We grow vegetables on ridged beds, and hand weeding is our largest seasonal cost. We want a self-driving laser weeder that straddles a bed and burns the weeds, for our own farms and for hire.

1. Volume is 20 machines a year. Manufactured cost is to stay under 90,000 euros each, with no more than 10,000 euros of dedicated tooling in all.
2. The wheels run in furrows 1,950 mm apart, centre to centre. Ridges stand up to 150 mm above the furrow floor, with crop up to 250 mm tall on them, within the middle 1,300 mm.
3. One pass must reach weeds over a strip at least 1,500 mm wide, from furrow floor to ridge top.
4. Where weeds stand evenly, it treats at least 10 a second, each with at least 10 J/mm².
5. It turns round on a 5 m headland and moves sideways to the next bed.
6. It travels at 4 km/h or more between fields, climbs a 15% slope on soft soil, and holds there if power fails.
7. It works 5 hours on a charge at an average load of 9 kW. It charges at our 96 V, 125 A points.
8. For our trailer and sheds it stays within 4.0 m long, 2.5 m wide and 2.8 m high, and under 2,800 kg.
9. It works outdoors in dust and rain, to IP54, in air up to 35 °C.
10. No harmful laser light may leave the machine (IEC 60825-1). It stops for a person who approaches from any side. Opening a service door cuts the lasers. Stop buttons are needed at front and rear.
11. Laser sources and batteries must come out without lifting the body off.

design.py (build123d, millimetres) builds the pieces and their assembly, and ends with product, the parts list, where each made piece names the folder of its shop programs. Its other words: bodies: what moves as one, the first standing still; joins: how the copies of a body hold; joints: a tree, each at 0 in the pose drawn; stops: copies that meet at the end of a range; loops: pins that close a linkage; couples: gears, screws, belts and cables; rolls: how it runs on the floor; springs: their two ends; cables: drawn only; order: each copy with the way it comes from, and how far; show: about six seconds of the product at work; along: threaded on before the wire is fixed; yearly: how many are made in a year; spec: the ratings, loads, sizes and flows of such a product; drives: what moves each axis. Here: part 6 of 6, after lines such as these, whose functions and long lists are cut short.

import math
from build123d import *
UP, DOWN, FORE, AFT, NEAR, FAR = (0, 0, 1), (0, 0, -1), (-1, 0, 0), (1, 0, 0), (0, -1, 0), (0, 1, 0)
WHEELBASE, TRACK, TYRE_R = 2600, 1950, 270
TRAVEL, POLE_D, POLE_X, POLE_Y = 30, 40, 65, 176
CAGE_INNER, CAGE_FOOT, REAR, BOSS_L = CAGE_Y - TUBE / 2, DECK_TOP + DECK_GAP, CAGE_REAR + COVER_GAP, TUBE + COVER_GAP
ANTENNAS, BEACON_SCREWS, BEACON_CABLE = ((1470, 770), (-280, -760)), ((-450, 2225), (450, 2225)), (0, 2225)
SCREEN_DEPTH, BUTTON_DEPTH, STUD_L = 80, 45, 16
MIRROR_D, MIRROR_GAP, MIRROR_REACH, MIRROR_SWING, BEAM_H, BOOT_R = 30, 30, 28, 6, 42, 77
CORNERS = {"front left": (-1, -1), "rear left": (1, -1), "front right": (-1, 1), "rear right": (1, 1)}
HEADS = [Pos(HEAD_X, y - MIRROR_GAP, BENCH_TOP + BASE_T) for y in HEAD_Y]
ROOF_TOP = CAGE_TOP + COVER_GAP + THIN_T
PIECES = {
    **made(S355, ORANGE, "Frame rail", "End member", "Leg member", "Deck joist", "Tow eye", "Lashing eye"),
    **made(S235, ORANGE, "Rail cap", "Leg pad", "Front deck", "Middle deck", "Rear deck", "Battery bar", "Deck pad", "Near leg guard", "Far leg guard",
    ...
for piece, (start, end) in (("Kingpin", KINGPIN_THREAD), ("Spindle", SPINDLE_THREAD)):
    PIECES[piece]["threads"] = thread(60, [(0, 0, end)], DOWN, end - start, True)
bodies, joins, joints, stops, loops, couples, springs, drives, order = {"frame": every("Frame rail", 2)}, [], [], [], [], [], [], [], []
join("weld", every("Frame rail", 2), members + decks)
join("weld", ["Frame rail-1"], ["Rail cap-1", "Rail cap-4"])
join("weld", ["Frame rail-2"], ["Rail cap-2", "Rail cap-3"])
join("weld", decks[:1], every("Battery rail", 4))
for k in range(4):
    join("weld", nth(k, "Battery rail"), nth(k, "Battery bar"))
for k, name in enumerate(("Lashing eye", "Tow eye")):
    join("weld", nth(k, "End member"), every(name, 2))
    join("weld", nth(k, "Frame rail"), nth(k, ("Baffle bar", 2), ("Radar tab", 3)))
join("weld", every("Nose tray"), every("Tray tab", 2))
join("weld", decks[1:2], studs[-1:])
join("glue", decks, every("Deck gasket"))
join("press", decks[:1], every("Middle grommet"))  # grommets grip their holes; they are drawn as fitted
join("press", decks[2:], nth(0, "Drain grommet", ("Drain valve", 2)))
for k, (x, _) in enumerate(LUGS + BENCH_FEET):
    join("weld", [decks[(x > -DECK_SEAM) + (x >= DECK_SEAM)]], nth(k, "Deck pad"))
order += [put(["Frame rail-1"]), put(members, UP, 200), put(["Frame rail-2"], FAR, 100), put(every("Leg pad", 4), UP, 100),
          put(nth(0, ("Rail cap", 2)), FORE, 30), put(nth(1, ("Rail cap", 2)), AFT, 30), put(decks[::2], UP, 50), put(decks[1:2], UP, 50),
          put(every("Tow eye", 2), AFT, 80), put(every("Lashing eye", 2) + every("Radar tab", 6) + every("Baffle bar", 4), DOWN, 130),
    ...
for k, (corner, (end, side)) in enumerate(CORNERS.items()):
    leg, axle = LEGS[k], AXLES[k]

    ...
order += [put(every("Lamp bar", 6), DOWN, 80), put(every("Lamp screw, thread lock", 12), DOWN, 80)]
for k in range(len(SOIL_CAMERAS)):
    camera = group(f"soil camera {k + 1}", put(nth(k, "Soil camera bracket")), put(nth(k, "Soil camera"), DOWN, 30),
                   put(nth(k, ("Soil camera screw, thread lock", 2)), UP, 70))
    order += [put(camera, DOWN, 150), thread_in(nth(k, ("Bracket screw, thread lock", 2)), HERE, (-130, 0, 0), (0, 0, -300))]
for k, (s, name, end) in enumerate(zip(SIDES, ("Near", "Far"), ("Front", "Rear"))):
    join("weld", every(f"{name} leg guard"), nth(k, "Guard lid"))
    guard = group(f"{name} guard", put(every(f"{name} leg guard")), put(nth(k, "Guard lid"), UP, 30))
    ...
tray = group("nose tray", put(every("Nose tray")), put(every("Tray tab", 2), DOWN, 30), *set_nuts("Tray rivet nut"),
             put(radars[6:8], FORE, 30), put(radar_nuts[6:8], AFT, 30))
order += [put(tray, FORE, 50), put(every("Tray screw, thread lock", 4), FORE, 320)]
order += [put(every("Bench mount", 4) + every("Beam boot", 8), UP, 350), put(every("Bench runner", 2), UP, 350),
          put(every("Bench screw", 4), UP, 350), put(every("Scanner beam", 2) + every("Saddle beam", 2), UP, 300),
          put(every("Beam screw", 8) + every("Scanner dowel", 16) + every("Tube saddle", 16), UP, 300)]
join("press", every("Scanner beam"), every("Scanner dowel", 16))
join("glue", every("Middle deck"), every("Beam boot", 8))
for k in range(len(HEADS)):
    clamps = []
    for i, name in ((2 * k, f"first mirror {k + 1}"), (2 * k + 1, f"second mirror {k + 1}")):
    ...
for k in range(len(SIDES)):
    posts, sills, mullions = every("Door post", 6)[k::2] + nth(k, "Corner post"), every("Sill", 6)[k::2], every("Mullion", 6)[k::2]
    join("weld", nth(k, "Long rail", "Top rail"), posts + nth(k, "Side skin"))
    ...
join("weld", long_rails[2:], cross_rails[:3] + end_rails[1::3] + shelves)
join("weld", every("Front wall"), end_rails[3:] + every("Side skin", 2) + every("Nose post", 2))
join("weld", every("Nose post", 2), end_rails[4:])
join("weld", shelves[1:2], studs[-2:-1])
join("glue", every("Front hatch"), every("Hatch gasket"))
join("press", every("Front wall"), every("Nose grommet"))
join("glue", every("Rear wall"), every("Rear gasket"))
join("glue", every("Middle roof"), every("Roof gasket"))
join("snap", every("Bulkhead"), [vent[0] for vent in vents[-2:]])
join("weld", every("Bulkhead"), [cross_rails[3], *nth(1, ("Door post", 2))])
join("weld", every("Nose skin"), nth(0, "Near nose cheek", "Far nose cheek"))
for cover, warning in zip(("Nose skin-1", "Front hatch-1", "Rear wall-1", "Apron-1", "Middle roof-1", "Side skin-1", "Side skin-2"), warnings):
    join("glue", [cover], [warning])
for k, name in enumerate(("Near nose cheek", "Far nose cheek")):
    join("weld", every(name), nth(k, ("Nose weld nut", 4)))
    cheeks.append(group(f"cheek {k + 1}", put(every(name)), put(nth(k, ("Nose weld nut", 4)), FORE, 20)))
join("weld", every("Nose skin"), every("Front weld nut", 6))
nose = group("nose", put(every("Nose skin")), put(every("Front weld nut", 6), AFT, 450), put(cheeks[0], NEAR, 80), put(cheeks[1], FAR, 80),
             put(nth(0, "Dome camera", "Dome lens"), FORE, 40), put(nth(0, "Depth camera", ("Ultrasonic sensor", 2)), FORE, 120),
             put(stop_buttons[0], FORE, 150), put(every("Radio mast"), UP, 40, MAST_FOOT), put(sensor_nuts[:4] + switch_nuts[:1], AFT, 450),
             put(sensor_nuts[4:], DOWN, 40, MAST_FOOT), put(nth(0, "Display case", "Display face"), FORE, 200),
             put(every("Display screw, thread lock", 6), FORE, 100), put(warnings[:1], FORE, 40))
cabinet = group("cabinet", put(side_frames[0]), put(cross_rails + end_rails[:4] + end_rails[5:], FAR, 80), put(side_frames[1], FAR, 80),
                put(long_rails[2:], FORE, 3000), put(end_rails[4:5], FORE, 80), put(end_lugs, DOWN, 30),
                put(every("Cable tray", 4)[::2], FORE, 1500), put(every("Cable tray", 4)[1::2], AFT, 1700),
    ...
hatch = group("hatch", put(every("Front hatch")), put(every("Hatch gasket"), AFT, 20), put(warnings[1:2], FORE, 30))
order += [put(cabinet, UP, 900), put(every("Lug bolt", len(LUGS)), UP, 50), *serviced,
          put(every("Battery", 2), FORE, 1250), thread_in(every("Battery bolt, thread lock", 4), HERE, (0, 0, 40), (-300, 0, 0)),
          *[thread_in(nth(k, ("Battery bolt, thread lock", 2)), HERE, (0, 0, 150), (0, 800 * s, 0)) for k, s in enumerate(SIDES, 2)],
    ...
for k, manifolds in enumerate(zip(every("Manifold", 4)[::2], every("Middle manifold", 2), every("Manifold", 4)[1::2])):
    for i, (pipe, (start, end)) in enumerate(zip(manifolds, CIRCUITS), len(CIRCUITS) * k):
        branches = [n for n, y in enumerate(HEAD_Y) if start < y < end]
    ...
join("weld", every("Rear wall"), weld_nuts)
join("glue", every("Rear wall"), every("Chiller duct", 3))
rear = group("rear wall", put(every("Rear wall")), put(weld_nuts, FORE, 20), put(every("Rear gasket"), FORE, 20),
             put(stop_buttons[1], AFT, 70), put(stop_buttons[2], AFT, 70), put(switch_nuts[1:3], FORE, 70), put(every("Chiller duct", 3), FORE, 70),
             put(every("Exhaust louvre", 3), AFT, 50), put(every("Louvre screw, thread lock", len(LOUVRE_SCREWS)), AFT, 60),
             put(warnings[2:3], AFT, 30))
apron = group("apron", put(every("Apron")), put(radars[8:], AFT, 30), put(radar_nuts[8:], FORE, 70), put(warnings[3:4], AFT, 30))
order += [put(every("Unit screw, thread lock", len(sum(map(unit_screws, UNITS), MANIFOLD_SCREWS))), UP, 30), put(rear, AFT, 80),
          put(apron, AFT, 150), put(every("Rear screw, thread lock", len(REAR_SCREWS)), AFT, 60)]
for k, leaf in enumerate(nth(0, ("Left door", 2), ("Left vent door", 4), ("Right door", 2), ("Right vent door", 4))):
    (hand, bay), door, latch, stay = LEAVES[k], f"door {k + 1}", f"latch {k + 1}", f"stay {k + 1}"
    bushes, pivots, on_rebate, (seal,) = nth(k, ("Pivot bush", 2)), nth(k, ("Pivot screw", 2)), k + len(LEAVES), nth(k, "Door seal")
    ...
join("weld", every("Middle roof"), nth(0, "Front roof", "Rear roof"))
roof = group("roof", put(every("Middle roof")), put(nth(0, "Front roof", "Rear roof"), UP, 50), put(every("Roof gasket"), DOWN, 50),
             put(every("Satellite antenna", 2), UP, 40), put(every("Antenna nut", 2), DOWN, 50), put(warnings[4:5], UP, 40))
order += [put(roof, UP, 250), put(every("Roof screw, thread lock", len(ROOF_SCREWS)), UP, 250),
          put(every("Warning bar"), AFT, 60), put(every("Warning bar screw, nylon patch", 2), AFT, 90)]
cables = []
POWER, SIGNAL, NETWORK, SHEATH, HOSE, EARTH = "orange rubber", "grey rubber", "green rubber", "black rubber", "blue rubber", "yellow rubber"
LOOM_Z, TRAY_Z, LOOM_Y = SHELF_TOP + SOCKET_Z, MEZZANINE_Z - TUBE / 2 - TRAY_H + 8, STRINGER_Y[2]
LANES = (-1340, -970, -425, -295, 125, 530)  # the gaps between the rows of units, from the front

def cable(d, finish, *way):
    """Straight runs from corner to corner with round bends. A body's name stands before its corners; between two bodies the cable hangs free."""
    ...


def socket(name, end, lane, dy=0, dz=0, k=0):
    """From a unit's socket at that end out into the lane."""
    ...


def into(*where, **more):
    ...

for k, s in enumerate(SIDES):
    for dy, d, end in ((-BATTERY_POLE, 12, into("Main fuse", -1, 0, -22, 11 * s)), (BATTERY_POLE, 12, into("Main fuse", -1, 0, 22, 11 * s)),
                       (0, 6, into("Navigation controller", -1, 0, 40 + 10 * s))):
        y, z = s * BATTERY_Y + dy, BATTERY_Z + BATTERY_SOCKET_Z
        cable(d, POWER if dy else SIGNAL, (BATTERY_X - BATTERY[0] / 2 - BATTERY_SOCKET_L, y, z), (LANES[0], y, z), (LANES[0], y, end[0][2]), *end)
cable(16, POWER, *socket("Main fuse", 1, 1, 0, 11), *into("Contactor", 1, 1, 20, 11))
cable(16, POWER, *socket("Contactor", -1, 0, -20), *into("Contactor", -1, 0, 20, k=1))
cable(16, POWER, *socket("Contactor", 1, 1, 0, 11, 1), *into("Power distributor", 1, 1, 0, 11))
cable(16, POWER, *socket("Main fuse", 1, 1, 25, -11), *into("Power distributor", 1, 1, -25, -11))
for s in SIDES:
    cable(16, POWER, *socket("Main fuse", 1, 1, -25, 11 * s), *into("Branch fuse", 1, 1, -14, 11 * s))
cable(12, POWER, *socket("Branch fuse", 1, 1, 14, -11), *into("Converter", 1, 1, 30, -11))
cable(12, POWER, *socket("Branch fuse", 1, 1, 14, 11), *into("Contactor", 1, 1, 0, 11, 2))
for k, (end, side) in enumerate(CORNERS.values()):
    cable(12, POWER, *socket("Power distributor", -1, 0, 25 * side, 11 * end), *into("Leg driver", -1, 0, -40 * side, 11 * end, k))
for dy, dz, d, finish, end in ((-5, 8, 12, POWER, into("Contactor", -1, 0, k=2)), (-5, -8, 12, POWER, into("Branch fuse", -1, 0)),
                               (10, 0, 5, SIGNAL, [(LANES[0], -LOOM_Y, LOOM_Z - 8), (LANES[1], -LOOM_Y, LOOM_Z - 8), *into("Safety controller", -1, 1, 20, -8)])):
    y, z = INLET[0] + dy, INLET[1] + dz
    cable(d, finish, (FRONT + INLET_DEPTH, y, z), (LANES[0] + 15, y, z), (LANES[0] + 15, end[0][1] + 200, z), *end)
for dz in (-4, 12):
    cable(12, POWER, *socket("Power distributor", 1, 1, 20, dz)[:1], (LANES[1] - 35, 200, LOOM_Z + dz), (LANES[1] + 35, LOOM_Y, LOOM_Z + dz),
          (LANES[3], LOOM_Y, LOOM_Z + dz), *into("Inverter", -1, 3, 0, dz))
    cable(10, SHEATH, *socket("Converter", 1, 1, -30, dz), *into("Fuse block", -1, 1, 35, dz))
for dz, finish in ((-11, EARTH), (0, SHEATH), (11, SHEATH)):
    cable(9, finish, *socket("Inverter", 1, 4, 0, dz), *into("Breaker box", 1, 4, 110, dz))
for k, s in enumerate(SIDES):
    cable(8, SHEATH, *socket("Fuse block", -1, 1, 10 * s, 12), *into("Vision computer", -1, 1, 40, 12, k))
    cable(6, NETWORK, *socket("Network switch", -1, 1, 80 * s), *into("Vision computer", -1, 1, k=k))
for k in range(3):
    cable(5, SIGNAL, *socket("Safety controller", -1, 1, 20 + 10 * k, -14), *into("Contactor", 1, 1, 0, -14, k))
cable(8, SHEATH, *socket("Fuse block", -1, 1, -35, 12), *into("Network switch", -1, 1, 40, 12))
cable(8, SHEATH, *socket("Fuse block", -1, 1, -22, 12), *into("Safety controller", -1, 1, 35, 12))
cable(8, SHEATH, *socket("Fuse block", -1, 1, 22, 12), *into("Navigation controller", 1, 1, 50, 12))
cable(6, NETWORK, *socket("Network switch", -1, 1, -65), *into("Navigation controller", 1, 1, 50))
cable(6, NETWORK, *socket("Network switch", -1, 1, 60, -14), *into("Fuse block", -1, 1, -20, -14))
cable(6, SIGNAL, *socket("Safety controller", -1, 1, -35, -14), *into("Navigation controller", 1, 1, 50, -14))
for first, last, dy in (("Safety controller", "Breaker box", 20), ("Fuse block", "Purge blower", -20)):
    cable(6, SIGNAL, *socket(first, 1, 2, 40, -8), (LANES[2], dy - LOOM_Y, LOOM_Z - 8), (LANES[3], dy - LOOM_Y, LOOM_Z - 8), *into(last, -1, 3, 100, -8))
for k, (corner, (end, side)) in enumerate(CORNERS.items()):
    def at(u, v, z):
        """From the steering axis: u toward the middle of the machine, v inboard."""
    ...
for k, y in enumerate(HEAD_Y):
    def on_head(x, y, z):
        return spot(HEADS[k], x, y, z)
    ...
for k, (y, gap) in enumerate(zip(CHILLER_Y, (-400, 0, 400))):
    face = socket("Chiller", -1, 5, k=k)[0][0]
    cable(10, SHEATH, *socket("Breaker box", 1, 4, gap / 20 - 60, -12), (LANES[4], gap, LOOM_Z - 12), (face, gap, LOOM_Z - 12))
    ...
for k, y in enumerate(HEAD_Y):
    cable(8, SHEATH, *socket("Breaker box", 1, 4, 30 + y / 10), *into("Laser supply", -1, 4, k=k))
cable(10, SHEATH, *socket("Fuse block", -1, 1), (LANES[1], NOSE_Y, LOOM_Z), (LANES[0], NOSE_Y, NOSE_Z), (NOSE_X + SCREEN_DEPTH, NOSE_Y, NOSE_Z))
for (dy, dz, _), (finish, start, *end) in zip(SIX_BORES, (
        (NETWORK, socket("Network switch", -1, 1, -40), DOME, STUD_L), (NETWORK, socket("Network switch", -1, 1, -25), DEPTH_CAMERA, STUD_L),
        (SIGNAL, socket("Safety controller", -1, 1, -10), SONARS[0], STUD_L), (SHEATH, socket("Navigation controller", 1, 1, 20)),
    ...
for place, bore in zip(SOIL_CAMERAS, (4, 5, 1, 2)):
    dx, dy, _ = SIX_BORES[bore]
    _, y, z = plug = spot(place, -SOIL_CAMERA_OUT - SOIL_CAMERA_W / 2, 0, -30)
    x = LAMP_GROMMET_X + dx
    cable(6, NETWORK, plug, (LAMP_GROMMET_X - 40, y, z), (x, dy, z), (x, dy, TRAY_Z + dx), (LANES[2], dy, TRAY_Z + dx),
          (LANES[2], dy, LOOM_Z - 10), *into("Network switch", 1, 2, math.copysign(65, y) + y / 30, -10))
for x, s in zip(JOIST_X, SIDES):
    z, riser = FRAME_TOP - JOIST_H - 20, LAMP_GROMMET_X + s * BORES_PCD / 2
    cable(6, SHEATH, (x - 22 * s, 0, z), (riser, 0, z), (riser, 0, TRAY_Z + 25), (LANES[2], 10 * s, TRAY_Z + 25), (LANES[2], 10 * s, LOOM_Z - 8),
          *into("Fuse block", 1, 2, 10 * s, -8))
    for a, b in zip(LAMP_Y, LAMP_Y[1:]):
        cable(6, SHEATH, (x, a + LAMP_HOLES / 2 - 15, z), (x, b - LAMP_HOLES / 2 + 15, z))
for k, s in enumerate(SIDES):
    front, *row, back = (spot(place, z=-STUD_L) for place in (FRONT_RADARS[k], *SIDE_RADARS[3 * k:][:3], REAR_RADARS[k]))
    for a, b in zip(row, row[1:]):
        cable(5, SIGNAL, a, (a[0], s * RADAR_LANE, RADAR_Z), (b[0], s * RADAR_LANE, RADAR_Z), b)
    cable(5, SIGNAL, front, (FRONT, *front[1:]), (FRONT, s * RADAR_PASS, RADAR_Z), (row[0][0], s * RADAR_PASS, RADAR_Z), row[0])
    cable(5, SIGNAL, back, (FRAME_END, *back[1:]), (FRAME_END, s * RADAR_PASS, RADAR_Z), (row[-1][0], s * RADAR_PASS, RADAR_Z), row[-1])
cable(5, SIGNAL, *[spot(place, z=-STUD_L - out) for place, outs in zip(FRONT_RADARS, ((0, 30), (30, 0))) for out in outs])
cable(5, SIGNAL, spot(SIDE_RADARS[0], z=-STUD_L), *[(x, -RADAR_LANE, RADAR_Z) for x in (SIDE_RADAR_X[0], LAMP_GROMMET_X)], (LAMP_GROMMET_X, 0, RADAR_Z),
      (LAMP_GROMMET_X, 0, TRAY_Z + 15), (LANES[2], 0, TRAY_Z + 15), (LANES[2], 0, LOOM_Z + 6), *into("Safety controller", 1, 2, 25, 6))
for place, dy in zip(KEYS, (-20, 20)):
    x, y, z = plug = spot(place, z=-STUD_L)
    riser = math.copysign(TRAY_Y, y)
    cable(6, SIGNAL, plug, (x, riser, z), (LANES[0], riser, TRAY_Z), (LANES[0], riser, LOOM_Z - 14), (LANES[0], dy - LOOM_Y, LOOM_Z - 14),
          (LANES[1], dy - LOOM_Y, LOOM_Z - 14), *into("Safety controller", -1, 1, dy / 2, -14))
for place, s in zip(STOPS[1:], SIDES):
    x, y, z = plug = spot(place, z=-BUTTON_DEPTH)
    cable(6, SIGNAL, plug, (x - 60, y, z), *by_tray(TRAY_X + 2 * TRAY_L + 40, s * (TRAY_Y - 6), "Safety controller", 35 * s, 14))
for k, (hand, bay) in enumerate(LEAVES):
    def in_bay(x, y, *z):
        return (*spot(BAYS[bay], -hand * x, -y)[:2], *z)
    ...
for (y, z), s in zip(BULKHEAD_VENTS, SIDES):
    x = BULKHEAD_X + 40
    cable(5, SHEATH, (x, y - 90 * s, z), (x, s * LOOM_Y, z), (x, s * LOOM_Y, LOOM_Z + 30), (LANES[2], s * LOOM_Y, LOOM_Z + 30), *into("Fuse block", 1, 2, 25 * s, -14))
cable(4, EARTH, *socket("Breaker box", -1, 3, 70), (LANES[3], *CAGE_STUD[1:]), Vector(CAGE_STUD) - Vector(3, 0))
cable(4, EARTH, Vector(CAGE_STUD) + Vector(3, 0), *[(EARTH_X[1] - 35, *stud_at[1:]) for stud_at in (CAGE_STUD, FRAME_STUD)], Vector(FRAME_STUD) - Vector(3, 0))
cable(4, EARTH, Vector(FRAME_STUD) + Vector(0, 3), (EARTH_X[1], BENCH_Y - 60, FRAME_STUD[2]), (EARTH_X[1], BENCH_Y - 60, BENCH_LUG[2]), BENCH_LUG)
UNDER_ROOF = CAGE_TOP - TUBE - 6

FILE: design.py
for (x, y), dy in zip(ANTENNAS, (0, 10)):
    cable(5, SHEATH, (x, y, ROOF_TOP - STUD_L), (x, y, UNDER_ROOF), (ANTENNAS[1][0], y, UNDER_ROOF), (ANTENNAS[1][0], -LOOM_Y - dy, UNDER_ROOF),
          (ANTENNAS[1][0], -LOOM_Y - dy, LOOM_Z + 16), (LANES[1], -LOOM_Y - dy, LOOM_Z + 16), *into("Navigation controller", 1, 1, 30 - dy, 16))
cable(6, SHEATH, (REAR - 4, *BEACON_CABLE), (LANES[3], *BEACON_CABLE), (LANES[3], LOOM_Y + 20, BEACON_CABLE[1]), (LANES[3], LOOM_Y + 20, LOOM_Z + 7),
      (LANES[2], LOOM_Y + 20, LOOM_Z + 7), *into("Fuse block", 1, 2, 0, 7))
for k in range(len(CORNERS)):
    cable(8, SIGNAL, *socket("Navigation controller", 1, 1, -12 * k - 12, 12), *into("Leg driver", 1, 1, -15, 12, k))
    cable(6, SIGNAL, *socket("Safety controller", -1, 1, 10 * k - 40, 12), *into("Leg driver", 1, 1, 15, 12, k))


def aim(step):
    """Each head on a weed of its own."""
    return {f"{name} mirror {k + 1}": MIRROR_SWING * ((k + step * turn) % 3 - 1) for k in range(len(HEADS)) for name, turn in (("first", 1), ("second", 2))}


SPIN = round(math.degrees(math.atan2(WHEELBASE, TRACK)))  # steering angle for a turn on the spot
product = {
    "name": "Autonomous laser weeding field robot",
    "yearly": 20,
    "pieces": PIECES,
    "bodies": bodies,
    "joins": joins,
    "joints": joints,
    "stops": stops,
    "loops": loops,
    "couples": couples,
    "springs": springs,
    "drives": drives,
    "rolls": {"along": FORE, "wheels": [[f"{corner} wheel", f"Tyre-{k + 1}"] for k, corner in enumerate(CORNERS)]},
    "cables": cables,
    "order": order,
    "show": [{"move": {"roll": 300, **aim(1)}, "seconds": 1, "steady": True},
             {"move": {"roll": 600, **aim(2), "front left spring": TRAVEL}, "seconds": 1, "steady": True},
             {"move": {"roll": 900, **aim(3), "front left spring": 0}, "seconds": 1, "steady": True},
             {"move": {f"{corner} steering": -end * side * SPIN for corner, (end, side) in CORNERS.items()}, "seconds": 1.8},
             {"move": {f"{corner} steering": 0 for corner in CORNERS}, "seconds": 1.8}],
    "spec": {"grams": 2200000, "size": [3520, 2240, 2500], "volts": 96, "watts": 9000, "run_hours": 5, "ip": 54, "use": "vehicle, outdoor"},
}
